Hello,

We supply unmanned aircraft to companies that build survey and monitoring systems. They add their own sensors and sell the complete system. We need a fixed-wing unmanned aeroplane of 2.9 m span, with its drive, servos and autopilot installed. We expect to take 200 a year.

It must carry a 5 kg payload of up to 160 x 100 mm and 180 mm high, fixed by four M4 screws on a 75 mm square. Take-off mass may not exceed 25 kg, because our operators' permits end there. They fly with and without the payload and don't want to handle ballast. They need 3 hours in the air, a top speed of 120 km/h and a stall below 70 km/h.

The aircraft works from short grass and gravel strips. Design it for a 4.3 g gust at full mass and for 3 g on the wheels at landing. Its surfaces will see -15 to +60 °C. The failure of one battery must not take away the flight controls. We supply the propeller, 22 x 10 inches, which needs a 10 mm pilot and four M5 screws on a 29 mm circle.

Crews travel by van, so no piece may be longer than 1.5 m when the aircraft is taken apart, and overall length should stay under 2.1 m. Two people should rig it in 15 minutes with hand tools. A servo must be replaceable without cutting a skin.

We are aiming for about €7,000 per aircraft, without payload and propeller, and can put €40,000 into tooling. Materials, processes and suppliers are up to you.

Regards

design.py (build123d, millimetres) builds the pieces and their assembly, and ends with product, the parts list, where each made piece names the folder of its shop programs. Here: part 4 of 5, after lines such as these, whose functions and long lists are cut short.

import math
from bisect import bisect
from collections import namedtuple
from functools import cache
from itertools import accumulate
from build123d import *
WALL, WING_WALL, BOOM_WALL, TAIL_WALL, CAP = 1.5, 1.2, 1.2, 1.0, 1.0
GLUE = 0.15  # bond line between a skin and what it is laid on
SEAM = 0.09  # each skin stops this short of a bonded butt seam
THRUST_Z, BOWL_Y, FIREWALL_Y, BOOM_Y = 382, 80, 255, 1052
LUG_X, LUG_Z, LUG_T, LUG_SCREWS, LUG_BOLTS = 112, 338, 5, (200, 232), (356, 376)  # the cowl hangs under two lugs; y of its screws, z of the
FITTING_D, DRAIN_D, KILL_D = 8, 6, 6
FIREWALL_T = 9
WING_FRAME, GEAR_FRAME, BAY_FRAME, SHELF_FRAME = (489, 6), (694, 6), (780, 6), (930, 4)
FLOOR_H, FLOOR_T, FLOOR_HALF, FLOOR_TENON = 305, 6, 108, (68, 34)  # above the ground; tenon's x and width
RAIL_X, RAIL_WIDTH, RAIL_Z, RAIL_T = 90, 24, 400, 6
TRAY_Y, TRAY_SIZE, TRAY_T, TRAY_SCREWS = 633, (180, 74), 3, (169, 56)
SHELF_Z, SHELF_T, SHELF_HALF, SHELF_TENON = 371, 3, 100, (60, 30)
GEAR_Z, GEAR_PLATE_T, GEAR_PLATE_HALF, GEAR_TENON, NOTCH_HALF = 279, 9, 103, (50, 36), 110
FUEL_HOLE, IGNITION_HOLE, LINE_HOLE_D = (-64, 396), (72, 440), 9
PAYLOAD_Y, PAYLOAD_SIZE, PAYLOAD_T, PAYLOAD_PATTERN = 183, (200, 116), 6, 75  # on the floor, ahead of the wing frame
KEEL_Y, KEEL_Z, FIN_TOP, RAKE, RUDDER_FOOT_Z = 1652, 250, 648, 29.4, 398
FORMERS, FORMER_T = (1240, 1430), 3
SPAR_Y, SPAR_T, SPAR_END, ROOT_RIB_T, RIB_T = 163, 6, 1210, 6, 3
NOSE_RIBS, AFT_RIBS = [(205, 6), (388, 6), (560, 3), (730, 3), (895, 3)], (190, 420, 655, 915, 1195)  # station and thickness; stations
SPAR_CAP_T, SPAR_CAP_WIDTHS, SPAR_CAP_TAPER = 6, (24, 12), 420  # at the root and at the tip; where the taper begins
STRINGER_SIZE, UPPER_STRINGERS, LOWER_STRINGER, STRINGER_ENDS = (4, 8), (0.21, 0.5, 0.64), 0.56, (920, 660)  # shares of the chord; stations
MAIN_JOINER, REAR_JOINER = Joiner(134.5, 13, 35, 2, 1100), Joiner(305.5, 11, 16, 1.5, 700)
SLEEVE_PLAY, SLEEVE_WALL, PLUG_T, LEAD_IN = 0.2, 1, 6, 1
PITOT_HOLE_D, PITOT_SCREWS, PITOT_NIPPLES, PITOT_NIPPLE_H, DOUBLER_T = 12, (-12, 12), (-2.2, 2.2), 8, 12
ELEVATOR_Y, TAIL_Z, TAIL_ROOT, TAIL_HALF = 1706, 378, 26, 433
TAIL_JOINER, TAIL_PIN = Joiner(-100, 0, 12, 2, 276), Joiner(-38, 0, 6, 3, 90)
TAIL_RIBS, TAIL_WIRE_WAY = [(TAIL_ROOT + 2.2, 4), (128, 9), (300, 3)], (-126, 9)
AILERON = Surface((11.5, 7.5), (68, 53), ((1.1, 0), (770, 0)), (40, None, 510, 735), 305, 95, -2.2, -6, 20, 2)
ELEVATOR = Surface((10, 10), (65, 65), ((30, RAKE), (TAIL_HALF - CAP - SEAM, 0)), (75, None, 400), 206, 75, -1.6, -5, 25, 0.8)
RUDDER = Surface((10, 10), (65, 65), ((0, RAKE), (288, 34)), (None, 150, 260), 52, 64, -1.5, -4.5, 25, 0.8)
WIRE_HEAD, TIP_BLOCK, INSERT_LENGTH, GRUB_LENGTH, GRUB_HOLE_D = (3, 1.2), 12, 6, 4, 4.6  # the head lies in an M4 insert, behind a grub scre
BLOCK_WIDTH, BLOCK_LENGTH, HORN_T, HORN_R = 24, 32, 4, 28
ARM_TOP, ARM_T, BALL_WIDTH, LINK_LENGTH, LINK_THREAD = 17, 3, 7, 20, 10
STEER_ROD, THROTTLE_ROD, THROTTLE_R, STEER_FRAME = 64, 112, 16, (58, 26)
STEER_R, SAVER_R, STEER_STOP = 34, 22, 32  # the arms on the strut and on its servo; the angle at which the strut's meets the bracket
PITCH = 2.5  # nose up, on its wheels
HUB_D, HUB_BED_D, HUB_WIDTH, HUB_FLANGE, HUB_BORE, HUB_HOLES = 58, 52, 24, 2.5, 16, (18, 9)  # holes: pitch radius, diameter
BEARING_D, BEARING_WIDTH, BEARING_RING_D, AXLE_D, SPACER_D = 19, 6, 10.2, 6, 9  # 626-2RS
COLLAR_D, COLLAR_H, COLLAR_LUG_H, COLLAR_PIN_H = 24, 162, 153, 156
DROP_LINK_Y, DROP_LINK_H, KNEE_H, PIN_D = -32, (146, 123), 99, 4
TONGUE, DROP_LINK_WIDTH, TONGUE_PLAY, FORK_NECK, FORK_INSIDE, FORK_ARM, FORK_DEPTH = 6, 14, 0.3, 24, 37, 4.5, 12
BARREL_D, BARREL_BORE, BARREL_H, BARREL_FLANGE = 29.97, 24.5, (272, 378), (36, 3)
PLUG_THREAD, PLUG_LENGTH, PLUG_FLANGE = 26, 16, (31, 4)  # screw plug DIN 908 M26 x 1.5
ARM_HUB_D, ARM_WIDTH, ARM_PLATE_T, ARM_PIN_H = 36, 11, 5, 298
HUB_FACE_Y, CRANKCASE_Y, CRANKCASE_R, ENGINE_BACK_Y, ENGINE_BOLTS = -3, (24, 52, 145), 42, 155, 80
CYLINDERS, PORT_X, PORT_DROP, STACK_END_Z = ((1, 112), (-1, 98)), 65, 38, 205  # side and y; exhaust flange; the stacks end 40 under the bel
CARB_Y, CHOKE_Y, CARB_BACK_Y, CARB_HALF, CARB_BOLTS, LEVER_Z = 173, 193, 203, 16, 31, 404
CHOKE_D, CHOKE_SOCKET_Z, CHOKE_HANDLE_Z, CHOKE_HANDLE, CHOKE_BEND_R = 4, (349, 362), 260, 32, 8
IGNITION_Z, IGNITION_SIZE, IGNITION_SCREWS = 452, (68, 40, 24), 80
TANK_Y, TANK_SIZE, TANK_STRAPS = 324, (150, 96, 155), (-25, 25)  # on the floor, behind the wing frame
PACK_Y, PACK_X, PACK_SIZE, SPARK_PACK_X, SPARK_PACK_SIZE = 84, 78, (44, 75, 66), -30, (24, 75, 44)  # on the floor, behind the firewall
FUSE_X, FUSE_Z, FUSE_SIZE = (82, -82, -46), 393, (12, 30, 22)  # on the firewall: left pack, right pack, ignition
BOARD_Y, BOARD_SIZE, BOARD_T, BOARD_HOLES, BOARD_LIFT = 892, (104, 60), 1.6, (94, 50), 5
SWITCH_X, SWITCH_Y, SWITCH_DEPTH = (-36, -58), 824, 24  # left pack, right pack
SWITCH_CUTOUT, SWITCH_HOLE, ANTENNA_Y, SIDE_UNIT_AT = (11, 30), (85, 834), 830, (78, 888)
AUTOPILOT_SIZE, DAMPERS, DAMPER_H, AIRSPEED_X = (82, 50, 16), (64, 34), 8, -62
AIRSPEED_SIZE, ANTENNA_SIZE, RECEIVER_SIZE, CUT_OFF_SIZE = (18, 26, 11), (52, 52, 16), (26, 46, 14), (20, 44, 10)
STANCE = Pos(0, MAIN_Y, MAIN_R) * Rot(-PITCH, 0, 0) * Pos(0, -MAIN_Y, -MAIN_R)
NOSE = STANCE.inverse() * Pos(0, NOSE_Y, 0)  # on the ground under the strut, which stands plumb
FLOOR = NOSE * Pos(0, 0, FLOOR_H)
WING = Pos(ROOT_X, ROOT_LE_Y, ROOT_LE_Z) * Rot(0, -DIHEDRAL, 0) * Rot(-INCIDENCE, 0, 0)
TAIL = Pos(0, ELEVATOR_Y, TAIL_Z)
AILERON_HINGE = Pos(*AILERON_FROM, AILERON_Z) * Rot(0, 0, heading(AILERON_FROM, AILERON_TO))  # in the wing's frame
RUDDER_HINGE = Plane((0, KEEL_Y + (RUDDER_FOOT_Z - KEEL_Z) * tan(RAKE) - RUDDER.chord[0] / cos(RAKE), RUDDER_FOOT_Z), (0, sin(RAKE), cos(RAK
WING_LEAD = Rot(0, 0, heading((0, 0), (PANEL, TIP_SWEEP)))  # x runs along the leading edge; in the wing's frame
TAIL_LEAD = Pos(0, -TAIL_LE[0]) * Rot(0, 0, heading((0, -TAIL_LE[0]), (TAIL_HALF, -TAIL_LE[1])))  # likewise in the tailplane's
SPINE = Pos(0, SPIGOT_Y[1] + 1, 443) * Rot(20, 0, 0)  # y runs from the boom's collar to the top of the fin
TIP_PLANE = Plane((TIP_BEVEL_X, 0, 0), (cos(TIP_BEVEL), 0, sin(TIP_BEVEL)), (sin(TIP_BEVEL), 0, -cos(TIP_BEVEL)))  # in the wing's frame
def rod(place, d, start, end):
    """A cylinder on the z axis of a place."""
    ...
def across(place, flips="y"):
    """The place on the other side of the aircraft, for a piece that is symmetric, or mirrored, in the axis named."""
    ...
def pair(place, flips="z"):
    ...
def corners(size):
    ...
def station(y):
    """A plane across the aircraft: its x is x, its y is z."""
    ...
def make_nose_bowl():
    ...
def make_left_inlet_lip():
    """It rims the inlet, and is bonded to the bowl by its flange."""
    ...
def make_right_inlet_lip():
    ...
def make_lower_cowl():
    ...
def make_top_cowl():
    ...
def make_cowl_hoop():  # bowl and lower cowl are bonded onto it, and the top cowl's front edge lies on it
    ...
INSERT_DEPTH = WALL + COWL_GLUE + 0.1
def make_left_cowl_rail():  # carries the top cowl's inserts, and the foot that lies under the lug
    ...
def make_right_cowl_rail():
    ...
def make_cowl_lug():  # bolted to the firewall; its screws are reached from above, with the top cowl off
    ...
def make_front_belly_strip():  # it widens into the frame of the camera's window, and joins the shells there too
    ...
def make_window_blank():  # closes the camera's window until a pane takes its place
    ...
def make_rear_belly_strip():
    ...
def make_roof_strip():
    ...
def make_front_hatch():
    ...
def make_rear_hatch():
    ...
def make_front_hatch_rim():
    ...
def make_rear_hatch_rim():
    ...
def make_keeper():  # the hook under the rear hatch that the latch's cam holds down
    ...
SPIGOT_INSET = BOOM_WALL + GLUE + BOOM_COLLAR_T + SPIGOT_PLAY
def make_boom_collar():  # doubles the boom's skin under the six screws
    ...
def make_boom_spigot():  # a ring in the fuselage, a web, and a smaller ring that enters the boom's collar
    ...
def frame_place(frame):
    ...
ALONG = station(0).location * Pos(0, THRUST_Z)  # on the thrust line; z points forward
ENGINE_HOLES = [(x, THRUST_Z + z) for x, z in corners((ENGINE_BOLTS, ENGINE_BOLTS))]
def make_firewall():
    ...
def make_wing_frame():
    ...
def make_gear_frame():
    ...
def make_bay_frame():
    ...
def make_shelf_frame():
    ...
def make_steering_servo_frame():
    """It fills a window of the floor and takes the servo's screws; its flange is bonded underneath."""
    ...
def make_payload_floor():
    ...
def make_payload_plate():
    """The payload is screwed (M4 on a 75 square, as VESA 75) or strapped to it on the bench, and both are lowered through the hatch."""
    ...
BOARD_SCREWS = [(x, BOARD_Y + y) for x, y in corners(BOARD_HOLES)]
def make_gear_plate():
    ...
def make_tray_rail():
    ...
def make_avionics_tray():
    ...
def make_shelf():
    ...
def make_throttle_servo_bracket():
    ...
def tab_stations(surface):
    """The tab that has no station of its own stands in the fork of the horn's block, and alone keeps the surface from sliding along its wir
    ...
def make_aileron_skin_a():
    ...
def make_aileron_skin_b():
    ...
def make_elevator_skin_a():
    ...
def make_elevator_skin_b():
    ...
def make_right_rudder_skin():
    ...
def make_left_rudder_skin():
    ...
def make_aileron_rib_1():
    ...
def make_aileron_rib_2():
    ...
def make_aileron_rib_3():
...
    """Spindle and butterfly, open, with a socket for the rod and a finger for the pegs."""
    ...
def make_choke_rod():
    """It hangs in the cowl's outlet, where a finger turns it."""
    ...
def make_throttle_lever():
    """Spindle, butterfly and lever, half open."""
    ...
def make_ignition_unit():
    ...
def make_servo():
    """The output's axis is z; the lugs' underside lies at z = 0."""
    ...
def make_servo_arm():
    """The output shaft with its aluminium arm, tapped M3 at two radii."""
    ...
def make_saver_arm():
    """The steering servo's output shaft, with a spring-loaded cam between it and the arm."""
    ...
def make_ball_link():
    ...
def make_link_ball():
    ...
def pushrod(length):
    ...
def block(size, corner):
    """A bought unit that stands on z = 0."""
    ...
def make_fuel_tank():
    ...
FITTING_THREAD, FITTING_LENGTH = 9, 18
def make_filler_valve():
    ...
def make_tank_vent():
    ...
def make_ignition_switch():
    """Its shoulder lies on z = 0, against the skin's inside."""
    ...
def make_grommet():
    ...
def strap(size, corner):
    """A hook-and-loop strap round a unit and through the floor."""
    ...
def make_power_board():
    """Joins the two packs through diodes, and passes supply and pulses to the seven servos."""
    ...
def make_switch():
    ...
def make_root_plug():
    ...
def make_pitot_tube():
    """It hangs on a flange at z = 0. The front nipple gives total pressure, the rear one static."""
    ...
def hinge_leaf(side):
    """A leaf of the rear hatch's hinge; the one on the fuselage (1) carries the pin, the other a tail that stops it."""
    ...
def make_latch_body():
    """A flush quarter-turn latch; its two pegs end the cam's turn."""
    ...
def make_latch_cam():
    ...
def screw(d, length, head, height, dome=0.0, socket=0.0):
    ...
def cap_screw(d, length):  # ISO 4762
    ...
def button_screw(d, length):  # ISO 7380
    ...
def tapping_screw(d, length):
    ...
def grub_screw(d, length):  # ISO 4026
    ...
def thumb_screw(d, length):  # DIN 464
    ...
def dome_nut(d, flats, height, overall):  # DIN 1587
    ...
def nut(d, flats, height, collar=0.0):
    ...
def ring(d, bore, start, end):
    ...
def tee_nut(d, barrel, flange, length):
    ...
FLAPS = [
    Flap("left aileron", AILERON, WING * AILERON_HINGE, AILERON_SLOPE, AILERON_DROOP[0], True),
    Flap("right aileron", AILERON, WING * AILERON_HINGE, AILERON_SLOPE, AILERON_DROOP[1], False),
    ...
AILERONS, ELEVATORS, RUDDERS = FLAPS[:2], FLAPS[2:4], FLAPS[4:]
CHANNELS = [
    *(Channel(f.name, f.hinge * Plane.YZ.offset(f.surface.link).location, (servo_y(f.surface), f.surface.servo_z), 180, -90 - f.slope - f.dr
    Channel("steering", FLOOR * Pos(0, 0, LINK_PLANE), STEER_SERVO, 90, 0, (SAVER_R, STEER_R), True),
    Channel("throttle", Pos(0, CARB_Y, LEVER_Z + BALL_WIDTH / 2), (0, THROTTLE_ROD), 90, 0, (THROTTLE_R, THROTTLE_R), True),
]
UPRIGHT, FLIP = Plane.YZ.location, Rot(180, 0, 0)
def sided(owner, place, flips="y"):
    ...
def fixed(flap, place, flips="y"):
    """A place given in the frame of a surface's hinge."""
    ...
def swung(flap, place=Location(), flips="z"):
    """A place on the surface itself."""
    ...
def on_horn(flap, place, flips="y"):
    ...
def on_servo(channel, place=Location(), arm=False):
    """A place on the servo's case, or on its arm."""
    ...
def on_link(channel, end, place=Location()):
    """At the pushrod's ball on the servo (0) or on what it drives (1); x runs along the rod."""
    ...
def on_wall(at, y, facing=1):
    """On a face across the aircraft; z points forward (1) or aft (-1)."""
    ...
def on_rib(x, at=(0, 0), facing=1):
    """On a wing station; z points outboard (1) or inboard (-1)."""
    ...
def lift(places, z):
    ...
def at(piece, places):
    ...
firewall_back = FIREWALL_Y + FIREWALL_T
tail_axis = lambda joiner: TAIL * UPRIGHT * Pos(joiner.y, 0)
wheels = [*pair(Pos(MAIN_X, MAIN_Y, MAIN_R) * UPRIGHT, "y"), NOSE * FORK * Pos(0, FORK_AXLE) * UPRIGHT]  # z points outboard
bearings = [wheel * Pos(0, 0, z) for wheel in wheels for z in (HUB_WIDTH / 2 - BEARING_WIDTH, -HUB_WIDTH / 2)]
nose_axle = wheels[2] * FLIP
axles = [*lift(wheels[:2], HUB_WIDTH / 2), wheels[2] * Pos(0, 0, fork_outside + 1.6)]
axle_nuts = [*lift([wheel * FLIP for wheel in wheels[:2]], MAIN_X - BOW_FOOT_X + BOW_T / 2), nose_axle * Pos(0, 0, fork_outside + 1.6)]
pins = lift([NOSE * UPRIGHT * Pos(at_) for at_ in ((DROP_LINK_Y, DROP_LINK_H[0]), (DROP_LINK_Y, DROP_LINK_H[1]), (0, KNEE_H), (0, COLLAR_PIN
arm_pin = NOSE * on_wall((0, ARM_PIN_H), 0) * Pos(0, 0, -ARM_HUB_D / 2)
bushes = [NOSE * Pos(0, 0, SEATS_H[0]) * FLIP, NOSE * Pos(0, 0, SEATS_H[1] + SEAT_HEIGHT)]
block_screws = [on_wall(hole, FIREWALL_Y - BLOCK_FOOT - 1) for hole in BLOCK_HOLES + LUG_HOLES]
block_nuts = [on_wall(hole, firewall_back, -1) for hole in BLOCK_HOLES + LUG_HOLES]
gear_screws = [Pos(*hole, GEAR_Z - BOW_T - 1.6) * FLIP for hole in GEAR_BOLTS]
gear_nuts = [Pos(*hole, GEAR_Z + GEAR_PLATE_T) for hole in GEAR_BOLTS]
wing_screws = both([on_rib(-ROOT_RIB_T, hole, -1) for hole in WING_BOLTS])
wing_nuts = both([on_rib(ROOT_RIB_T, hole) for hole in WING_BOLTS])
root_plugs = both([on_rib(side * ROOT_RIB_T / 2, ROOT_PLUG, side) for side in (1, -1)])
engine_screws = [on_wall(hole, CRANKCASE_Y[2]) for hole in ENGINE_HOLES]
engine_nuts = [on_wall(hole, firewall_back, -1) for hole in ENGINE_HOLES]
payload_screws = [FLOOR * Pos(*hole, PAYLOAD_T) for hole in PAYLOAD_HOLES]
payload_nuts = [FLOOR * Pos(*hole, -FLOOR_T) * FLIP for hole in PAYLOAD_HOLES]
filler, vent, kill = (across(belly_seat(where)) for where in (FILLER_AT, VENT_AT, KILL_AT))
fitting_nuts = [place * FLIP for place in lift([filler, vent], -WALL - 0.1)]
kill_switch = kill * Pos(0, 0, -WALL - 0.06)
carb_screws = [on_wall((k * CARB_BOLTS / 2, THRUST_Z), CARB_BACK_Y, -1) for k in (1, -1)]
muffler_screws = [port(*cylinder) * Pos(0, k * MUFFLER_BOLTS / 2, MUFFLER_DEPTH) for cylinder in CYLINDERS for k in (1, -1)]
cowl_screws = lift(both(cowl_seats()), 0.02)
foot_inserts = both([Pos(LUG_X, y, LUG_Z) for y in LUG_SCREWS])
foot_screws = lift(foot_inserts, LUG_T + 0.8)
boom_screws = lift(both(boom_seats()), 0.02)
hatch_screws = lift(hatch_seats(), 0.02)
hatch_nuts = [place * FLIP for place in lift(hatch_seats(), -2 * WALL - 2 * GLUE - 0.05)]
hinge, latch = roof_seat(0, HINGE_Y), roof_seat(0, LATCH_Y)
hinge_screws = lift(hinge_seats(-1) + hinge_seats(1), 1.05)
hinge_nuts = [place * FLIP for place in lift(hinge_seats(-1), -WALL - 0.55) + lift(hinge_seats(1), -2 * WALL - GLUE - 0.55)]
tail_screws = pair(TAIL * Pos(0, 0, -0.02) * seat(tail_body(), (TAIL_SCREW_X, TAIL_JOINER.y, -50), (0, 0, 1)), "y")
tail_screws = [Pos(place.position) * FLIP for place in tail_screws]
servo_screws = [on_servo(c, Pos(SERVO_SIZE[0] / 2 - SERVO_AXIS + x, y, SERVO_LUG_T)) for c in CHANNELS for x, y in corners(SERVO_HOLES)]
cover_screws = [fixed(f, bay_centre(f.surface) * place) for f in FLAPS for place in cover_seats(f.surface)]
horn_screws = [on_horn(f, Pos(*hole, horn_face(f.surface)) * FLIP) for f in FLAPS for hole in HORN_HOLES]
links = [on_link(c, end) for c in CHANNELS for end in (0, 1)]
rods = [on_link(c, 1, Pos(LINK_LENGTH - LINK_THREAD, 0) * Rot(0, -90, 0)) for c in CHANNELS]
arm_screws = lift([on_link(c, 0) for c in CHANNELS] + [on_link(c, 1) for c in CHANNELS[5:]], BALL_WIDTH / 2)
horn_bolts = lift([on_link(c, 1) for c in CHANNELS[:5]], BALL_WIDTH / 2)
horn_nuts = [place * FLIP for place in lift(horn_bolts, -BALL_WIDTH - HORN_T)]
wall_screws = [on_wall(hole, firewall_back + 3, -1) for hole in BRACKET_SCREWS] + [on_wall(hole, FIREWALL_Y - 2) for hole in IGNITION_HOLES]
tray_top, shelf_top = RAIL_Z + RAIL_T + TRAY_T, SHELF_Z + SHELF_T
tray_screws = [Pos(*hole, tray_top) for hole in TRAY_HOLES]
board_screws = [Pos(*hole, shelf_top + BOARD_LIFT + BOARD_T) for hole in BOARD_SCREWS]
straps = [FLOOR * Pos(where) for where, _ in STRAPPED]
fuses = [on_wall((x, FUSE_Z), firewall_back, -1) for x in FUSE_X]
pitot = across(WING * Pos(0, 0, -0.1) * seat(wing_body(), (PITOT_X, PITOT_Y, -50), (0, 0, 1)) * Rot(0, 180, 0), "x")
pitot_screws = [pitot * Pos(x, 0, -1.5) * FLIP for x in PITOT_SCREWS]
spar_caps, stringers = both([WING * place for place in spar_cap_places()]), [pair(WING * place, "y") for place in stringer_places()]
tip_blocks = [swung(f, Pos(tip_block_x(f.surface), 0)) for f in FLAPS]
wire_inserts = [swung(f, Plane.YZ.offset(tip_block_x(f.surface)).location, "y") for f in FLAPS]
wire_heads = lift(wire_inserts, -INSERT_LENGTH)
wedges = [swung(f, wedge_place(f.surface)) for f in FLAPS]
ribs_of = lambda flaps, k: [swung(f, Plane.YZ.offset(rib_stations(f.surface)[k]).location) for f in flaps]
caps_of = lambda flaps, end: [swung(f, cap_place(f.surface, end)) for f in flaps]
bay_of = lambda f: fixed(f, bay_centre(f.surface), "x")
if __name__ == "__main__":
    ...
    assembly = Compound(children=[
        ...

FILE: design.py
        Location() * make_front_belly_strip(),  # Front belly strip-1
        Location() * make_window_blank(),  # Window blank-1
        Location() * make_rear_belly_strip(),  # Rear belly strip-1
        Location() * make_roof_strip(),  # Roof strip-1
        Location() * make_front_hatch_rim(),  # Front hatch rim-1
        Location() * make_rear_hatch_rim(),  # Rear hatch rim-1
        Location() * make_boom_spigot(),  # Boom spigot-1

        frame_place((FIREWALL_Y, FIREWALL_T)) * make_firewall(),  # Firewall-1
        frame_place(WING_FRAME) * make_wing_frame(),  # Wing frame-1
        frame_place(GEAR_FRAME) * make_gear_frame(),  # Gear frame-1
        frame_place(BAY_FRAME) * make_bay_frame(),  # Bay frame-1
        frame_place(SHELF_FRAME) * make_shelf_frame(),  # Shelf frame-1
        FLOOR * Pos(0, 0, -FLOOR_T / 2) * make_payload_floor(),  # Payload floor-1
        FLOOR * Pos(0, PAYLOAD_Y, PAYLOAD_T / 2) * make_payload_plate(),  # Payload plate-1
        *at(button_screw(6, 16), payload_screws),  # Payload bolt
        Pos(0, 0, GEAR_Z + GEAR_PLATE_T / 2) * make_gear_plate(),  # Gear plate-1
        *at(make_tray_rail(), pair(Pos(0, 0, RAIL_Z + RAIL_T / 2))),  # Tray rail
        Pos(0, 0, tray_top - TRAY_T / 2) * make_avionics_tray(),  # Avionics tray-1
        Pos(0, 0, shelf_top - SHELF_T / 2) * make_shelf(),  # Shelf-1
        *at(make_stub_rib(), pair(on_rib(-ROOT_RIB_T / 2))),  # Stub rib
        joiner_axis(MAIN_JOINER) * make_main_fuselage_sleeve(),  # Main fuselage sleeve-1
        joiner_axis(REAR_JOINER) * make_rear_fuselage_sleeve(),  # Rear fuselage sleeve-1
        joiner_axis(MAIN_JOINER) * make_main_joiner(),  # Main joiner-1
        joiner_axis(REAR_JOINER) * make_rear_joiner(),  # Rear joiner-1

        Location() * make_front_hatch(),  # Front hatch-1
        *at(button_screw(3, 8), hatch_screws),  # Hatch screw
        *at(ring(10, 3, 0, 1) + ring(6, 3, 1, 5), hatch_nuts),  # Hatch nut
        Location() * make_rear_hatch(),  # Rear hatch-1
        latch * make_keeper(),  # Keeper-1
        latch * make_latch_body(),  # Latch body-1
        latch * make_latch_cam(),  # Latch cam-1
        hinge * hinge_leaf(1),  # Fixed hinge leaf-1
        hinge * hinge_leaf(-1),  # Moving hinge leaf-1
        *at(screw(2.5, 6, 5, 2.1, 1), hinge_screws[:2]),  # Leaf screw
        *at(screw(2.5, 8, 5, 2.1, 1), hinge_screws[2:]),  # Hinge screw
        *at(nut(2.5, 5, 2, 0.75), hinge_nuts),  # Hinge nut

        Location() * make_nose_bowl(),  # Nose bowl-1
        Location() * make_left_inlet_lip(),  # Left inlet lip-1
        Location() * make_right_inlet_lip(),  # Right inlet lip-1
        Location() * make_lower_cowl(),  # Lower cowl-1
        Location() * make_top_cowl(),  # Top cowl-1
        Location() * make_cowl_hoop(),  # Cowl hoop-1
        Location() * make_left_cowl_rail(),  # Left cowl rail-1
        Location() * make_right_cowl_rail(),  # Right cowl rail-1
        *at(make_cowl_lug(), [Pos(side * LUG_X, 0) for side in (1, -1)]),  # Cowl lug
        *at(ring(4, 3, -4, 0), lift(cowl_screws, -INSERT_DEPTH)),  # Cowl insert
        *at(button_screw(3, 8), cowl_screws),  # Cowl screw
        *at(ring(5, 4, -INSERT_LENGTH, 0), foot_inserts),  # Foot insert
        *at(ring(9, 4.3, 0, 0.8), lift(foot_screws, -0.8)),  # Foot washer
        *at(cap_screw(4, 12), foot_screws),  # Foot screw

        Location() * make_left_boom_shell(),  # Left boom shell-1
        Location() * make_right_boom_shell(),  # Right boom shell-1
        SPINE * make_spine_strip(),  # Spine strip-1
        Location() * make_keel_strip(),  # Keel strip-1
        Location() * make_boom_collar(),  # Boom collar-1
        frame_place((FORMERS[0], FORMER_T)) * make_front_former(),  # Front former-1
        frame_place((FORMERS[1], FORMER_T)) * make_rear_former(),  # Rear former-1
        RUDDER_HINGE * REAR_SPAR.location * make_fin_post(),  # Fin post-1
        Location() * make_stern_post(),  # Stern post-1
        Pos(0, 0, FIN_TOP + SEAM + CAP / 2) * make_fin_top_plate(),  # Fin top plate-1
        TAIL * make_left_tail_stub(),  # Left tail stub-1
        TAIL * make_right_tail_stub(),  # Right tail stub-1
        tail_axis(TAIL_JOINER) * make_boom_sleeve(),  # Boom sleeve-1
        tail_axis(TAIL_JOINER) * make_tail_joiner(),  # Tail joiner-1
        tail_axis(TAIL_PIN) * make_tail_pin(),  # Tail pin-1
        *at(ring(5, 4, -INSERT_LENGTH, 0), lift(boom_screws, -SPIGOT_INSET - 0.15)),  # Boom insert
        *at(button_screw(4, 10), boom_screws),  # Boom screw

        WING * make_left_upper_wing_skin(),  # Left upper wing skin-1
        WING * make_left_lower_wing_skin(),  # Left lower wing skin-1
        across(WING, "x") * make_right_upper_wing_skin(),  # Right upper wing skin-1
        across(WING, "x") * make_right_lower_wing_skin(),  # Right lower wing skin-1
        *at(make_wing_tip_plate(), pair(WING * TIP_PLANE.offset(0.05 + CAP / 2).location)),  # Wing tip plate
        *at(make_main_spar(), pair(WING * station(SPAR_Y).location)),  # Main spar
        *at(make_spar_cap(), lift(spar_caps, -SPAR_CAP_T / 2)),  # Spar cap
        *at(make_upper_stringer(), lift([row[k] for k in (0, 1) for row in stringers[:3]], -STRINGER_SIZE[1] / 2)),  # Upper stringer
        *at(make_lower_stringer(), lift(stringers[3], -STRINGER_SIZE[1] / 2)),  # Lower stringer
        WING * WING_LEAD * make_left_wing_nose_strip(),  # Left wing nose strip-1
        across(WING * WING_LEAD, "x") * make_right_wing_nose_strip(),  # Right wing nose strip-1
        *at(make_wing_wedge(), pair(WING * wing_wedge_place())),  # Wing wedge
        *at(make_rear_spar(), pair(WING * AILERON_HINGE * REAR_SPAR.location)),  # Rear spar
        *at(make_root_rib(), pair(on_rib(ROOT_RIB_T / 2))),  # Root rib
        *at(make_nose_rib_1(), pair(on_rib(NOSE_RIBS[0][0]))),  # Nose rib 1
        *at(make_nose_rib_2(), pair(on_rib(NOSE_RIBS[1][0]))),  # Nose rib 2
        *at(make_nose_rib_3(), pair(on_rib(NOSE_RIBS[2][0]))),  # Nose rib 3
        *at(make_nose_rib_4(), pair(on_rib(NOSE_RIBS[3][0]))),  # Nose rib 4
        *at(make_nose_rib_5(), pair(on_rib(NOSE_RIBS[4][0]))),  # Nose rib 5
        *at(make_aft_rib_1(), pair(on_rib(AFT_RIBS[0]))),  # Aft rib 1
        *at(make_aft_rib_2(), pair(on_rib(AFT_RIBS[1]))),  # Aft rib 2
        *at(make_aft_rib_3(), pair(on_rib(AFT_RIBS[2]))),  # Aft rib 3
        *at(make_aft_rib_4(), pair(on_rib(AFT_RIBS[3]))),  # Aft rib 4
        *at(make_aft_rib_5(), pair(on_rib(AFT_RIBS[4]))),  # Aft rib 5
        *at(make_inner_cove_rib(), pair(WING * AILERON_HINGE * Plane.YZ.offset(COVE_RIBS[0]).location)),  # Inner cove rib
        *at(make_outer_cove_rib(), pair(WING * AILERON_HINGE * Plane.YZ.offset(COVE_RIBS[1]).location)),  # Outer cove rib
        *at(make_main_wing_sleeve(), pair(joiner_axis(MAIN_JOINER) * Pos(0, 0, sum(wing_sleeve_span(MAIN_JOINER)) / 2))),  # Main wing sleeve
        *at(make_rear_wing_sleeve(), pair(joiner_axis(REAR_JOINER) * Pos(0, 0, sum(wing_sleeve_span(REAR_JOINER)) / 2))),  # Rear wing sleeve
        *at(make_main_sleeve_plug(), pair(joiner_axis(MAIN_JOINER) * Pos(0, 0, wing_sleeve_span(MAIN_JOINER)[1] - PLUG_T / 2))),  # Main sleeve plug
        *at(make_rear_sleeve_plug(), pair(joiner_axis(REAR_JOINER) * Pos(0, 0, wing_sleeve_span(REAR_JOINER)[1] - PLUG_T / 2))),  # Rear sleeve plug
        *at(tee_nut(6, 7.6, 17, 5.5), wing_nuts + gear_nuts + engine_nuts + payload_nuts),  # Tee nut M6
        *at(ring(12, 6.4, 0, 1.6), lift([*gear_screws, axles[2], axle_nuts[2]], -1.6)),  # Washer M6
        *at(thumb_screw(6, 16), wing_screws),  # Wing bolt
        *at(make_root_plug(), root_plugs),  # Root plug
        pitot * make_pitot_tube(),  # Pitot tube-1
        pitot * Pos(0, 0, 0.1 + WING_WALL + GLUE + DOUBLER_T / 2) * make_pitot_doubler(),  # Pitot doubler-1
        *at(tapping_screw(2.9, 16), pitot_screws),  # Pitot screw

        TAIL * make_left_upper_tail_skin(),  # Left upper tail skin-1
        TAIL * make_left_lower_tail_skin(),  # Left lower tail skin-1
        TAIL * make_right_upper_tail_skin(),  # Right upper tail skin-1
        TAIL * make_right_lower_tail_skin(),  # Right lower tail skin-1
        *at(make_tail_nose_strip(), pair(TAIL * TAIL_LEAD)),  # Tail nose strip
        *at(make_tail_tip_plate(), pair(TAIL * Plane.YZ.offset(TAIL_HALF - CAP / 2).location)),  # Tail tip plate
        *at(make_tail_spar(), pair(TAIL * REAR_SPAR.location)),  # Tail spar
        *at(make_tail_rib_1(), pair(TAIL * Plane.YZ.offset(TAIL_RIBS[0][0]).location)),  # Tail rib 1
        *at(make_tail_rib_2(), pair(TAIL * Plane.YZ.offset(TAIL_RIBS[1][0]).location)),  # Tail rib 2
        *at(make_tail_rib_3(), pair(TAIL * Plane.YZ.offset(TAIL_RIBS[2][0]).location)),  # Tail rib 3
        *at(make_tail_sleeve(), pair(tail_axis(TAIL_JOINER) * Pos(0, 0, sum(TAIL_SLEEVE) / 2), "x")),  # Tail sleeve
        *at(button_screw(3, 20), tail_screws),  # Tail screw

        *at(make_aileron_skin_a(), map(swung, AILERONS)),  # Aileron skin A
        *at(make_aileron_skin_b(), map(swung, AILERONS)),  # Aileron skin B
        *at(make_aileron_rib_1(), ribs_of(AILERONS, 0)),  # Aileron rib 1
        *at(make_aileron_rib_2(), ribs_of(AILERONS, 1)),  # Aileron rib 2
        *at(make_aileron_rib_3(), ribs_of(AILERONS, 2)),  # Aileron rib 3
        *at(make_aileron_root_cap(), caps_of(AILERONS, 0)),  # Aileron root cap
        *at(make_aileron_tip_cap(), caps_of(AILERONS, 1)),  # Aileron tip cap
        *at(make_aileron_horn_block(), [on_horn(f, Location(), "z") for f in AILERONS]),  # Aileron horn block
        *at(make_aileron_horn(), [on_horn(f, Location(), "x") for f in AILERONS]),  # Aileron horn
        *at(make_aileron_hinge_wire(), wire_heads[:2]),  # Aileron hinge wire
        *at(make_aileron_tip_block(), tip_blocks[:2]),  # Aileron tip block
        *at(make_aileron_wedge(), wedges[:2]),  # Aileron wedge
        *at(make_elevator_skin_a(), map(swung, ELEVATORS)),  # Elevator skin A
        *at(make_elevator_skin_b(), map(swung, ELEVATORS)),  # Elevator skin B
        *at(make_elevator_tip_cap(), caps_of(ELEVATORS, 1)),  # Elevator tip cap
        *at(make_elevator_hinge_wire(), wire_heads[2:4]),  # Elevator hinge wire
        *at(make_elevator_wedge(), wedges[2:4]),  # Elevator wedge
        RUDDER_HINGE * make_right_rudder_skin(),  # Right rudder skin-1
        RUDDER_HINGE * make_left_rudder_skin(),  # Left rudder skin-1
        *at(make_rudder_top_cap(), caps_of(RUDDERS, 1)),  # Rudder top cap
        *at(make_rudder_hinge_wire(), wire_heads[4:]),  # Rudder hinge wire
        *at(make_rudder_wedge(), wedges[4:]),  # Rudder wedge
        *at(make_tail_tip_block(), tip_blocks[2:]),  # Tail tip block
        *at(ring(5, 4, -INSERT_LENGTH, 0), wire_inserts),  # Wire insert
        *at(grub_screw(4, GRUB_LENGTH), lift(wire_heads, WIRE_HEAD[1] + GRUB_LENGTH)),  # Wire screw
        *at(make_tail_surface_rib(), [place for f in FLAPS[2:] for k in (0, 1) for place in ribs_of([f], k)]),  # Tail surface rib
        *at(make_tail_surface_root_cap(), caps_of(FLAPS[2:], 0)),  # Tail surface root cap
        *at(make_tail_horn_block(), [on_horn(f, Location(), "z") for f in FLAPS[2:]]),  # Tail horn block
        *at(make_tail_horn(), [on_horn(f, Location(), "x") for f in FLAPS[2:]]),  # Tail horn
        *at(make_hinge_tab(), [fixed(f, Plane.YZ.offset(x).location, "z") for f in FLAPS for x in tab_stations(f.surface)]),  # Hinge tab
        *at(tapping_screw(2.2, 13), horn_screws),  # Horn screw

        bay_of(FLAPS[0]) * make_left_aileron_servo_frame(),  # Left aileron servo frame-1
        bay_of(FLAPS[1]) * make_right_aileron_servo_frame(),  # Right aileron servo frame-1
        bay_of(FLAPS[2]) * make_left_elevator_servo_frame(),  # Left elevator servo frame-1
        bay_of(FLAPS[3]) * make_right_elevator_servo_frame(),  # Right elevator servo frame-1
        bay_of(FLAPS[4]) * make_rudder_servo_frame(),  # Rudder servo frame-1
        bay_of(FLAPS[0]) * make_left_aileron_servo_cover(),  # Left aileron servo cover-1
        bay_of(FLAPS[1]) * make_right_aileron_servo_cover(),  # Right aileron servo cover-1
        bay_of(FLAPS[2]) * make_left_elevator_servo_cover(),  # Left elevator servo cover-1
        bay_of(FLAPS[3]) * make_right_elevator_servo_cover(),  # Right elevator servo cover-1
        bay_of(FLAPS[4]) * make_rudder_servo_cover(),  # Rudder servo cover-1
        *at(tapping_screw(2.9, 9.5), cover_screws),  # Cover screw
        FLOOR * make_steering_servo_frame(),  # Steering servo frame-1
        Location() * make_throttle_servo_bracket(),  # Throttle servo bracket-1
        *at(make_servo(), map(on_servo, CHANNELS[:5] + CHANNELS[6:])),  # Servo
        *at(make_servo_arm(), [on_servo(c, arm=True) for c in CHANNELS[:5] + CHANNELS[6:]]),  # Servo arm
        on_servo(CHANNELS[5]) * make_servo(),  # Steering servo-1
        on_servo(CHANNELS[5], arm=True) * make_saver_arm(),  # Saver arm-1
        *at(tapping_screw(2.9, 9.5), servo_screws),  # Servo screw
        *at(make_ball_link(), links),  # Ball link
        *at(make_link_ball(), links),  # Link ball
        *at(pushrod(AILERON.rod), rods[:2]),  # Long pushrod
        rods[6] * pushrod(THROTTLE_ROD),  # Throttle pushrod-1
        *at(pushrod(ELEVATOR.rod), rods[2:4]),  # Elevator pushrod
        *at(pushrod(RUDDER.rod), rods[4:6]),  # Short pushrod
        *at(nut(3, 5.5, 1.5), [link * Pos(LINK_LENGTH, 0) * Rot(0, 90, 0) for link in links]),  # Jam nut
        *at(cap_screw(3, 10), arm_screws),  # Arm screw
        *at(cap_screw(3, 16), horn_bolts),  # Horn bolt
        *at(nut(3, 5.5, 2.4, 1.6), horn_nuts),  # Horn nut

        Location() * make_main_gear_bow(),  # Main gear bow-1
        *at(cap_screw(6, 20), gear_screws),  # Gear bolt
        *at(make_main_hub(), wheels[:2]),  # Main hub
        *at(make_main_tyre(), wheels[:2]),  # Main tyre
        wheels[2] * make_nose_hub(),  # Nose hub-1
        wheels[2] * make_nose_tyre(),  # Nose tyre-1
        *at(ring(BEARING_D, BEARING_RING_D + 0.1, 0, BEARING_WIDTH), bearings),  # Bearing outer ring
        *at(ring(BEARING_RING_D, AXLE_D, 0, BEARING_WIDTH), bearings),  # Bearing inner ring
        *at(make_hub_spacer(), wheels),  # Hub spacer
        *at(make_main_spacer(), lift(wheels[:2], -(HUB_WIDTH + MAIN_SPACER) / 2)),  # Main spacer
        *at(make_nose_spacer(), lift([wheels[2], nose_axle], (HUB_WIDTH + NOSE_SPACER) / 2)),  # Nose spacer
        *at(cap_screw(6, 50), axles[:2]),  # Main axle
        axles[2] * cap_screw(6, 55),  # Nose axle-1
        *at(nut(6, 10, 5.2, 1.8), axle_nuts[:2]),  # Axle nut
        axle_nuts[2] * dome_nut(6, 10, 4.8, 12),  # Dome nut-1

        NOSE * make_strut(),  # Strut-1
        NOSE * make_strut_collar(),  # Strut collar-1
        NOSE * make_barrel(),  # Barrel-1
        NOSE * Pos(0, 0, BARREL_H[1]) * make_screw_plug(),  # Screw plug-1
        NOSE * Pos(0, 0, ARM_TOP_H) * FLIP * make_steering_arm(),  # Steering arm-1
        NOSE * make_piston(),  # Piston-1
        NOSE * make_plunger(),  # Plunger-1
        NOSE * Pos(0, 0, SPRING_H) * make_nose_spring(),  # Nose spring-1
        NOSE * UPRIGHT * Pos(DROP_LINK_Y, DROP_LINK_H[1]) * Rot(0, 0, 90) * make_drop_link(),  # Drop link-1
        NOSE * FORK * make_fork(),  # Fork-1
        *at(rod(Location(), PIN_D, 0, FORK_NECK), pins[:3]),  # Pivot pin
        pins[3] * rod(Location(), PIN_D, 0, COLLAR_D),  # Cross pin-1
        arm_pin * rod(Location(), PIN_D, 0, ARM_HUB_D),  # Arm pin-1
        NOSE * make_nose_bracket(),  # Nose bracket-1
        *at(make_strut_bush(), bushes),  # Strut bush
        *at(tee_nut(5, 6.6, 15, 8), block_nuts),  # Tee nut M5
        *at(ring(10, 5.3, 0, 1), lift(block_screws, -1)),  # Washer M5
        *at(cap_screw(5, 20), block_screws),  # Block bolt

        Location() * make_engine(),  # Engine-1
        Location() * make_crankshaft(),  # Crankshaft-1
        *at(make_engine_standoff(), [on_wall(hole, FIREWALL_Y) for hole in ENGINE_HOLES]),  # Engine standoff
        *at(cap_screw(6, 120), engine_screws),  # Engine bolt
        Location() * make_carburettor(),  # Carburettor-1
        Location() * make_throttle_lever(),  # Throttle lever-1
        Location() * make_choke_spindle(),  # Choke spindle-1
        Pos(0, CHOKE_Y) * make_choke_rod(),  # Choke rod-1
        CHOKE_SCREW * Pos(0, 0, CHOKE_D / 2 + GRUB_LENGTH) * grub_screw(3, GRUB_LENGTH),  # Choke screw-1
        *at(make_muffler(), [port(*cylinder) for cylinder in CYLINDERS]),  # Muffler
        *at(cap_screw(5, 60), carb_screws),  # Carburettor screw
        *at(cap_screw(5, 40), muffler_screws),  # Muffler screw
        on_wall((0, IGNITION_Z), FIREWALL_Y) * make_ignition_unit(),  # Ignition unit-1
        *at(tapping_screw(2.9, 9.5), wall_screws + tray_screws),  # Mounting screw

        FLOOR * Pos(0, TANK_Y) * make_fuel_tank(),  # Fuel tank-1
        *at(strap(TANK_SIZE, 14), straps[:2]),  # Tank strap
        filler * make_filler_valve(),  # Filler valve-1
        vent * make_tank_vent(),  # Tank vent-1
        *at(nut(8, 13, 4), fitting_nuts),  # Fitting nut
        kill_switch * make_ignition_switch(),  # Ignition switch-1
        kill * nut(6, 10, 3),  # Switch nut-1

        *at(block(PACK_SIZE, 4), straps[2:4]),  # Servo battery
        *at(strap(PACK_SIZE, 2), straps[2:4]),  # Battery strap
        straps[4] * block(SPARK_PACK_SIZE, 4),  # Ignition battery-1
        straps[4] * strap(SPARK_PACK_SIZE, 2),  # Ignition battery strap-1
        *at(block(FUSE_SIZE, 2), fuses[:2]),  # Pack fuse
        fuses[2] * block(FUSE_SIZE, 2),  # Ignition fuse-1
        *at(rod(Location(), 12, 0, DAMPER_H), [Pos(x, TRAY_Y + y, tray_top) for x, y in corners(DAMPERS)]),  # Damper
        Pos(0, TRAY_Y, tray_top + DAMPER_H) * block(AUTOPILOT_SIZE, 5),  # Autopilot-1
        Pos(AIRSPEED_X, TRAY_Y, tray_top) * block(AIRSPEED_SIZE, 2),  # Airspeed sensor-1
        Pos(0, ANTENNA_Y, shelf_top) * block(ANTENNA_SIZE, 25),  # Satellite antenna-1
        Pos(-SIDE_UNIT_AT[0], SIDE_UNIT_AT[1], shelf_top) * block(RECEIVER_SIZE, 2),  # Receiver-1
        Pos(*SIDE_UNIT_AT, shelf_top) * block(CUT_OFF_SIZE, 2),  # Ignition cut-off-1
        *at(make_switch(), [Pos(x, SWITCH_Y, shelf_top) for x in SWITCH_X]),  # Switch
        Pos(0, BOARD_Y, shelf_top + BOARD_LIFT) * make_power_board(),  # Power board-1
        *at(ring(6, 3.2, 0, BOARD_LIFT), [Pos(*hole, shelf_top) for hole in BOARD_SCREWS]),  # Board spacer
        *at(tee_nut(3, 4.2, 11, 2.8), [Pos(*hole, SHELF_Z) * FLIP for hole in BOARD_SCREWS]),  # Tee nut M3
        *at(button_screw(3, 10), board_screws),  # Board screw
        *at(make_grommet(), [on_wall(hole, firewall_back) for hole in (FUEL_HOLE, IGNITION_HOLE)]),  # Grommet
    ])
    assembly.location = STANCE

    # ------------------------------------------------------------ words for the product
    def spot(where):
        """A point or a place of the aircraft, as it stands on the ground."""
        return [round(v, 3) for v in (STANCE * (where if isinstance(where, Location) else Pos(where))).position]

    def way(toward, sign=1):
        """A direction of the aircraft, or the z of a place, as it stands on the ground."""
        toward = Plane(toward).z_dir if isinstance(toward, Location) else Vector(toward)
        return [round(sign * v, 6) for v in (Rot(-PITCH, 0, 0) * Pos(toward)).position]

    def names(piece, *numbers):
        return [f"{piece}-{n}" for n in numbers]

    def nth(piece, index, count):
        """The copies of the index-th set of count."""
        return names(piece, *range(index * count + 1, (index + 1) * count + 1))

    def put(copies, toward=None, travel=40, sign=1):
        return {"put": [copies] if isinstance(copies, str) else list(copies), **({"from": way(toward, sign), "travel": travel} if toward is not None else {})}

    def led(copies, *moves):
        """A step of several moves, given from its place outward."""
        return {**put(copies), "path": [way(move) for move in moves]}

    def each(piece, places, travel=25, only=None, start=1):
        """One step a copy, each from along its own z."""
        return [put(f"{piece}-{start + k}", places[k], travel) for k in only or range(len(places))]

    def group(name, steps, toward=None, travel=40, sign=1):
        return [{"group": name, "steps": steps}, put("@" + name, toward, travel, sign)]

    def joined(how, piece, *others):
        return [[piece, other, how] for other in others]

    def made(material, finish, *pieces):
        return {name: {"folder": name.lower().replace(" ", "_"), "material": material, "finish": finish} for name in pieces}

    def bought(what, finish, material, grams, *threads):
        return {"bought": what, "finish": finish, "material": material, "grams": grams, **({"threads": list(threads)} if threads else {})}

    def tapped(d, place, start, end, pitch=None):
        ends = [[round(v, 3) for v in (place * Pos(0, 0, z)).position] for z in (start, end)]
        return {"male": False, "d": d, "pitch": pitch or {3: 0.5, 5: 0.8, 6: 1, 8: 1.25}[d], "from": ends[0], "to": ends[1]}

    def threaded(d, start, end, pitch=None):
        return {**tapped(d, Location(), start, end, pitch), "male": True}

    def hinge_joint(name, on, place, limits=None, sign=1, **more):
        return {"name": name, "type": "hinge", "on": on, "moves": name, "at": spot(place), "axis": way(place, sign), **({"range": limits} if limits else {}), **more}

    LEFT, RIGHT, AFT, FORE, UP, DOWN = (1, 0, 0), (-1, 0, 0), (0, 1, 0), (0, -1, 0), (0, 0, 1), (0, 0, -1)
    SIDES = ("Left", "Right")
    WHITE, WOOD = "white paint", "birch"
    SERVO = "digital servo 40 x 20, 7.4 V, 3 N m, 0.15 s/60 deg, 25T, with 28 mm aluminium arm"
    STEERING_SERVO = "digital servo 40 x 20, 7.4 V, 3 N m, 0.15 s/60 deg, 25T, with 22 mm servo-saver arm that gives way at 2.5 N m"
    ENGINE = "petrol aero motor, flat twin four-stroke 80 cc, 4.5 kW at 7500 rpm"
    CARBURETTOR, BALL_LINK = "diaphragm carburettor, 16 mm bore, choke with detent", "ball link M3"
    WHEEL_BEARING = "BEARING 626-2RS"
    HINGE, LATCH = "stainless butt hinge 25 x 30 with stop", "flush quarter-turn cam latch 12 mm with detent"
    rod_names = ["Long pushrod-1", "Long pushrod-2", "Elevator pushrod-1", "Elevator pushrod-2", "Short pushrod-1", "Short pushrod-2", "Throttle pushrod-1"]
    servo_units = [[f"Servo-{n}", f"Servo arm-{n}"] for n in range(1, 7)]
    servo_units.insert(5, ["Steering servo-1", "Saver arm-1"])

    pieces = {
        **made("ASA", WHITE, "Left fuselage shell", "Right fuselage shell"),  # painted on the belly only, against petrol
        **made("ASA", "white plastic", "Left boom shell", "Right boom shell", "Front hatch", "Rear hatch", "Front hatch rim", "Rear hatch rim",
               *(f"{side} {half} {part} skin" for side in SIDES for half in ("upper", "lower") for part in ("wing", "tail")),
               "Aileron skin A", "Aileron skin B", "Elevator skin A", "Elevator skin B", "Left rudder skin", "Right rudder skin", "Wing tip plate", "Tail tip plate", "Fin top plate",
               "Aileron root cap", "Aileron tip cap", "Elevator tip cap", "Rudder top cap", "Tail surface root cap"),
        **made("ASA", "white plastic", "Front belly strip", "Rear belly strip", "Roof strip", "Spine strip", "Keel strip", "Left wing nose strip", "Right wing nose strip", "Tail nose strip",
               "Wing wedge", "Aileron wedge", "Elevator wedge", "Rudder wedge"),
        **made("spruce", "spruce", "Spar cap", "Upper stringer", "Lower stringer"),
        **made("plywood", WOOD, "Wing frame", "Gear frame", "Bay frame", "Shelf frame", "Payload floor", "Payload plate", "Tray rail", "Avionics tray", "Shelf", "Stub rib",
               "Front former", "Rear former", "Root rib", "Main spar", "Main sleeve plug", "Rear sleeve plug", "Tail surface rib", "Pitot doubler",
               *(f"{rib} rib {k + 1}" for rib, count in (("Nose", len(NOSE_RIBS)), ("Aft", len(AFT_RIBS)), ("Tail", 3), ("Aileron", 3)) for k in range(count))),
        **made("plywood", WHITE, "Firewall", "Gear plate", "Rear spar", "Tail spar", "Fin post", "Inner cove rib", "Outer cove rib"),
        **made("PA12", "white plastic", "Boom spigot", "Boom collar", "Steering servo frame", "Keeper", "Left inlet lip", "Right inlet lip", "Cowl hoop", "Left cowl rail", "Right cowl rail", "Cowl lug",
               "Aileron horn block", "Tail horn block", "Aileron horn", "Tail horn", "Aileron tip block", "Tail tip block",
               "Throttle servo bracket", "Nose bracket", *(f"{f.name.capitalize()} servo frame" for f in FLAPS)),
        **made("PPSU", "white plastic", "Nose bowl", "Lower cowl", "Top cowl", "Window blank"),
        **made("PA12", WHITE, "Stern post", "Left tail stub", "Right tail stub", *(f"{f.name.capitalize()} servo cover" for f in FLAPS)),
        **made("phenolic laminate", "#8a5a2b plastic", "Main fuselage sleeve", "Rear fuselage sleeve", "Main wing sleeve", "Rear wing sleeve", "Boom sleeve", "Tail sleeve"),
        **made("phenolic laminate", WHITE, "Hinge tab"),
        **made("aluminium 6061-T6", "aluminium", "Main joiner", "Rear joiner", "Tail pin", "Engine standoff", "Hub spacer", "Main spacer", "Nose spacer", "Plunger"),
        **made("aluminium 7075-T6", "aluminium", "Tail joiner", "Strut", "Barrel", "Strut collar", "Steering arm", "Drop link", "Fork"),
        **made("aluminium 7075-T6", "black paint", "Main gear bow"),
        **made("stainless steel 420", "stainless steel", "Piston"),
        **made("stainless steel 304", "stainless steel", "Aileron hinge wire", "Elevator hinge wire", "Rudder hinge wire", "Choke rod"),
        **made("spring steel", "blackened steel", "Nose spring"),
        **made("acetal (POM)", "black plastic", "Main hub"),
        **made("acetal (POM)", "white plastic", "Nose hub"),
        **made("FR4", "green plastic", "Power board"),
        # Every metric screw that has no lock nut has a nylon locking patch, which its name doesn't say
        **{name: {"bought": size} for name, size in {
            "Hatch screw": "ISO7380 M3x8", "Tail screw": "ISO7380 M3x20", "Cowl screw": "ISO7380 M3x8", "Boom screw": "ISO7380 M4x10", "Hinge screw": "ISO7045 M2.5x8", "Hinge nut": "ISO10511 M2.5",
            "Leaf screw": "ISO7045 M2.5x6", "Wire insert": "INSERT M4x6", "Wire screw": "ISO4026 M4x4", "Choke screw": "ISO4026 M3x4", "Fitting nut": "ISO4035 M8", "Switch nut": "ISO4035 M6x0.75",
            "Cowl insert": "INSERT M3x4", "Foot insert": "INSERT M4x6", "Boom insert": "INSERT M4x6", "Foot washer": "ISO7089 M4", "Washer M5": "ISO7089 M5", "Washer M6": "ISO7089 M6",
            "Foot screw": "ISO4762 M4x12", "Gear bolt": "ISO4762 M6x20", "Block bolt": "ISO4762 M5x20", "Engine bolt": "ISO4762 M6x120", "Carburettor screw": "ISO4762 M5x60",
            "Muffler screw": "ISO4762 M5x40", "Payload bolt": "ISO7380 M6x16", "Dome nut": "DIN1587 M6", "Pitot screw": "TAPPING 2.9x16",
            "Main axle": "ISO4762 M6x50", "Nose axle": "ISO4762 M6x55", "Axle nut": "ISO7040 M6", "Arm screw": "ISO4762 M3x10", "Horn bolt": "ISO4762 M3x16", "Horn nut": "ISO10511 M3", "Jam nut": "ISO4035 M3",
            "Horn screw": "TAPPING 2.2x13", "Cover screw": "TAPPING 2.9x9.5", "Servo screw": "TAPPING 2.9x9.5", "Mounting screw": "TAPPING 2.9x9.5", "Board screw": "ISO7380 M3x10",
            "Long pushrod": "ROD M3x75", "Elevator pushrod": "ROD M3x55", "Short pushrod": "ROD M3x44", "Throttle pushrod": "ROD M3x92",
            "Pivot pin": "ISO2338 4x24", "Cross pin": "ISO2338 4x24", "Arm pin": "ISO2338 4x36"}.items()},
        "Bearing outer ring": bought(WHEEL_BEARING, "steel", "bearing steel 100Cr6", 6),
        "Bearing inner ring": bought(WHEEL_BEARING, "steel", "bearing steel 100Cr6", 2.5),
        "Wing bolt": bought("knurled thumb screw DIN 464 M6 x 16", "zinc steel", "free-cutting steel 11SMnPb30", 29, threaded(6, 0, -16)),
        "Screw plug": bought("screw plug DIN 908 M26 x 1.5", "zinc steel", "free-cutting steel 11SMnPb30", 80, threaded(PLUG_THREAD, 0, -PLUG_LENGTH, 1.5)),
        "Switch": bought("snap-in rocker switch 20 A at 14 V DC, for an 11 x 30 cutout", "black plastic", "PA6-GF30", 9),
        "Ignition switch": bought("sealed toggle switch 5 A at 28 V DC, M6 x 0.75 bush", "stainless steel", "brass C360", 5, threaded(KILL_D, 0, 7, 0.75)),
        "Hatch nut": bought("bonding nut M3", "stainless steel", "stainless steel 304", 1.4, tapped(3, Location(), 0, 5)),
        "Tee nut M3": bought("tee nut M3", "zinc steel", "steel DC01", 1, tapped(3, Location(), 1.2, -2.8)),
        "Tee nut M5": bought("tee nut M5", "zinc steel", "steel DC01", 2.5, tapped(5, Location(), 1.2, -8)),
        "Tee nut M6": bought("tee nut M6", "zinc steel", "steel DC01", 3, tapped(6, Location(), 1.2, -5.5)),
        "Fixed hinge leaf": bought(HINGE, "stainless steel", "stainless steel 304", 4),
        "Moving hinge leaf": bought(HINGE, "stainless steel", "stainless steel 304", 3),
        "Latch body": bought(LATCH, "black plastic", "PA6-GF30", 3),
        "Latch cam": bought(LATCH, "blackened steel", "zinc", 9),
        "Servo": bought(SERVO, "black plastic", "PA6-GF30", 66),
        "Servo arm": bought(SERVO, "aluminium", "aluminium 6061-T6", 6, *(tapped(3, Pos(r, 0), ARM_TOP, ARM_TOP - ARM_T) for r in (HORN_R, THROTTLE_R))),
        "Steering servo": bought(STEERING_SERVO, "black plastic", "PA6-GF30", 66),
        "Saver arm": bought(STEERING_SERVO, "aluminium", "aluminium 6061-T6", 9, tapped(3, Pos(SAVER_R, 0), ARM_TOP, ARM_TOP - ARM_T)),
        "Ball link": bought(BALL_LINK, "black plastic", "PA6-GF30", 0.8, tapped(3, UPRIGHT, LINK_LENGTH, 7.5)),
        "Link ball": bought(BALL_LINK, "brass", "brass C360", 0.8),
        "Main tyre": bought("foam-filled rubber tyre 110 x 30", "black rubber", "rubber", 95),
        "Nose tyre": bought("foam-filled rubber tyre 96 x 32, block tread", "black rubber", "rubber", 70),
        "Strut bush": bought("flanged dry bush 30 x 34 x 16, bronze-backed PTFE", "bronze", "phosphor bronze", 32),
        "Engine": bought(ENGINE, "dark grey paint", "aluminium A380", 2650,
                         *(tapped(5, station(ENGINE_BACK_Y).location * Pos(k * CARB_BOLTS / 2, THRUST_Z), 0, 15) for k in (1, -1)),
                         *(tapped(5, port(*cylinder) * Pos(0, k * MUFFLER_BOLTS / 2), 0, -12) for cylinder in CYLINDERS for k in (1, -1))),
        "Crankshaft": bought(ENGINE, "blackened steel", "alloy steel 42CrMo4", 330, *(tapped(5, ALONG * Rot(0, 0, 45 + 90 * k) * Pos(14.5, 0), -HUB_FACE_Y, -9) for k in range(4))),
        "Carburettor": bought(CARBURETTOR, "aluminium", "aluminium A380", 125),
        "Choke spindle": bought(CARBURETTOR, "brass", "brass C360", 14, tapped(3, CHOKE_SCREW, 5.4, CHOKE_D / 2)),
        "Throttle lever": bought(CARBURETTOR, "brass", "brass C360", 9, tapped(3, Pos(THROTTLE_R, CARB_Y), LEVER_Z, LEVER_Z - ARM_T)),
        "Muffler": bought("muffler with down pipe for a 40 cc cylinder", "aluminium", "aluminium 6061-T6", 105),
        "Ignition unit": bought("twin CDI ignition unit 7.4 V 0.8 A", "aluminium", "aluminium 6061-T6", 165),
        "Fuel tank": bought("fuel tank 2 l with stopper, three nipples and filter clunk", "#e8e6da plastic", "HDPE", 210),
        "Filler valve": bought("self-closing fuel filler valve M8 for 3 mm hose", "aluminium", "aluminium 6061-T6", 4, threaded(FITTING_D, 0, -FITTING_THREAD)),
        "Tank vent": bought("bulkhead vent nipple M8 for 3 mm hose", "aluminium", "aluminium 6061-T6", 3, threaded(FITTING_D, 0, -FITTING_THREAD)),
        "Grommet": bought("grommet 9 x 5.4 for a 9 mm wall", "black rubber", "rubber NBR", 0.7),
        "Tank strap": bought("hook-and-loop strap 20 x 700", "#c0281e fabric", "fabric", 10),
        "Battery strap": bought("hook-and-loop strap 20 x 300", "#c0281e fabric", "fabric", 4),
        "Ignition battery strap": bought("hook-and-loop strap 20 x 200", "#c0281e fabric", "fabric", 3),
        "Servo battery": bought("lithium-ion battery 2S3P 7.4 V 15 Ah of 21700 cells, with protection and thermistor", "#2a4f9e plastic", "ABS", 440),
        "Ignition battery": bought("lithium-ion battery 2S1P 7.4 V 5 Ah of 21700 cells, with protection and thermistor", "#2a4f9e plastic", "ABS", 155),
        "Pack fuse": bought("in-line holder with mini blade fuse 15 A", "black plastic", "PA6-GF30", 8),
        "Ignition fuse": bought("in-line holder with mini blade fuse 3 A", "black plastic", "PA6-GF30", 8),
        "Damper": bought("self-adhesive silicone gel damper 12 x 8", "#3a7bd5 rubber", "silicone", 1),
        "Autopilot": bought("autopilot with gyros, compass, barometer and 8 servo outputs, 7.4 V 3 W", "black plastic", "ABS", 60),
        "Airspeed sensor": bought("differential pressure sensor 5 V, I2C", "grey plastic", "ABS", 6),
        "Satellite antenna": bought("satellite receiver with patch antenna 5 V", "black plastic", "ABS", 35),
        "Receiver": bought("radio receiver and telemetry modem 5 V", "black plastic", "ABS", 18),
        "Ignition cut-off": bought("opto-isolated ignition cut-off 7.4 V 4 A", "black plastic", "ABS", 15),
        "Root plug": bought("keyed 6-pin wing connector 7.4 V 10 A", "green plastic", "PA6-GF30", 3),  # plug and socket are drawn alike
        "Pitot tube": bought("pitot-static tube with flange and two nipples", "aluminium", "aluminium 6061-T6", 9),
        "Board spacer": bought("nylon spacer 6 x 3.2 x 5", "white plastic", "PA6", 0.1),
    }
    pieces["Tail joiner"]["threads"] = [tapped(3, Plane.XZ.location * Pos(0, side * TAIL_SCREW_X), wall * TAIL_JOINER.d / 2, wall * (TAIL_JOINER.d / 2 - TAIL_JOINER.wall))
                                        for side in (1, -1) for wall in (1, -1)]
    pieces["Barrel"]["threads"] = [tapped(PLUG_THREAD, Pos(0, 0, BARREL_H[1]), 0, -BARREL_TAPPED, 1.5)]
    pieces["Steering arm"]["threads"] = [tapped(3, Pos(STEER_R, 0), 0, ARM_PLATE_T)]

    bodies, joins, joints, loops, drives = {"airframe": []}, [], [], [], []

    # ------------------------------------------------------------ servos and pushrods
    def linkage(k, driven, peak=3.0):
        """Body, joints and drive of channel k; peak is the most that the servo's arm passes on. Returns the steps that build its pushrod aside."""
        c, balls, eyes, nuts = CHANNELS[k], nth("Link ball", k, 2), nth("Ball link", k, 2), nth("Jam nut", k, 2)
        bodies[f"{c.name} servo"] = [servo_units[k][1], balls[0], f"Arm screw-{k + 1}"]
        bodies[f"{c.name} pushrod"] = [rod_names[k], *eyes, *nuts]
        bodies[c.name] = [*driven, balls[1]]
        joints.extend([hinge_joint(f"{c.name} servo", "airframe", on_servo(c)), hinge_joint(f"{c.name} pushrod", f"{c.name} servo", on_link(c, 0))])
        loops.append({"between": [f"{c.name} pushrod", c.name], "at": spot(on_link(c, 1)), "axis": way(on_link(c, 1))})
        ratio = c.radii[1] / c.radii[0]
        drives.append({"joint": c.name, "by": servo_units[k], "rated": round(2 * ratio, 1), "peak": round(peak * ratio, 1), "speed": round(400 / ratio), "brake": False})
        return {"group": f"{c.name} pushrod", "steps": [put(rod_names[k]), *(put(copies, rods[k], 14, sign) for end, sign in enumerate((-1, 1)) for copies in (nuts[end], [eyes[end], balls[end]]))]}

    def servo_steps(k, toward, travel=40):
        return [put(servo_units[k], toward, travel), put(nth("Servo screw", k, 4), on_servo(CHANNELS[k]), 12)]

    def tabs_of(k):
        first = sum(len(f.surface.tabs) for f in FLAPS[:k])
        return names("Hinge tab", *range(first + 1, first + len(FLAPS[k].surface.tabs) + 1))

    def flap_steps(k):
        """Builds a control surface, hangs it, and fits its servo and pushrod."""
        f, n = FLAPS[k], k % 2 + 1
        if f.surface is AILERON:
            skins, ribs = [f"Aileron skin B-{n}", f"Aileron skin A-{n}"], [f"Aileron rib {i}-{n}" for i in (1, 2, 3)]
            caps, hard, lever, wire = [f"Aileron root cap-{n}", f"Aileron tip cap-{n}"], f"Aileron horn block-{n}", f"Aileron horn-{n}", f"Aileron hinge wire-{n}"
        else:
            skins = [f"Elevator skin B-{n}", f"Elevator skin A-{n}"] if f.surface is ELEVATOR else ["Left rudder skin-1", "Right rudder skin-1"]
            caps = [f"Tail surface root cap-{k - 1}", f"Elevator tip cap-{n}" if f.surface is ELEVATOR else "Rudder top cap-1"]
            ribs, hard, lever, wire = nth("Tail surface rib", k - 2, 2), f"Tail horn block-{k - 1}", f"Tail horn-{k - 1}", f"{f.name.split()[-1].capitalize()} hinge wire-{n}"
        tip, edge = f"Aileron tip block-{n}" if f.surface is AILERON else f"Tail tip block-{k - 1}", wire.replace("hinge wire", "wedge")
        insert, grub = f"Wire insert-{k + 1}", f"Wire screw-{k + 1}"
        cover, along, aft, outside = f"{f.name.capitalize()} servo cover-1", fixed(f, UPRIGHT), fixed(f, Rot(-90, 0, 0)), fixed(f, FLIP)
        pushrod_steps = linkage(k, [*skins, *ribs, *caps, hard, tip, edge, lever, wire, insert, grub, *nth("Horn screw", k, 3), f"Horn bolt-{k + 1}", f"Horn nut-{k + 1}"])
        joints.append(hinge_joint(f.name, "airframe", sided(f, CHANNELS[k].plane), [f.droop - f.surface.throw, f.droop + f.surface.throw], 1 if f.left else -1))
        for half in skins:
            joins.extend(joined("glue", half, *ribs, hard, tip, edge, *caps))
        joins.extend([[*skins, "glue"], [tip, insert, "press"]])
        return [{"group": f.name, "steps": [put(skins[0]), put([*ribs, hard, edge], swung(f), 20), *group(f"{f.name} tip block", [put(tip), put(insert, along, 8)], swung(f), 20),
                                            put(skins[1], swung(f), 20), put(caps[0], along, 5, -1), put(caps[1], along, 5),
                                            put(lever, on_horn(f, FLIP), 10), put(nth("Horn screw", k, 3), on_horn(f, FLIP), 15)]},
                led("@rudder", Plane(aft).z_dir * 7, Vector(LEFT) * 40) if f.surface is RUDDER else put("@" + f.name, aft, 30),
                put(wire, along, 800), put(grub, along, 60),
                *group(f"{f.name} servo", [put(cover), *servo_steps(k, fixed(f, Location()))], outside, 35),
                put(nth("Cover screw", k, 4), outside, 12), pushrod_steps, put(f"@{f.name} pushrod", along, 10),
                put([f"Arm screw-{k + 1}", f"Horn bolt-{k + 1}"], along, 18), put(f"Horn nut-{k + 1}", along, 8, -1)]
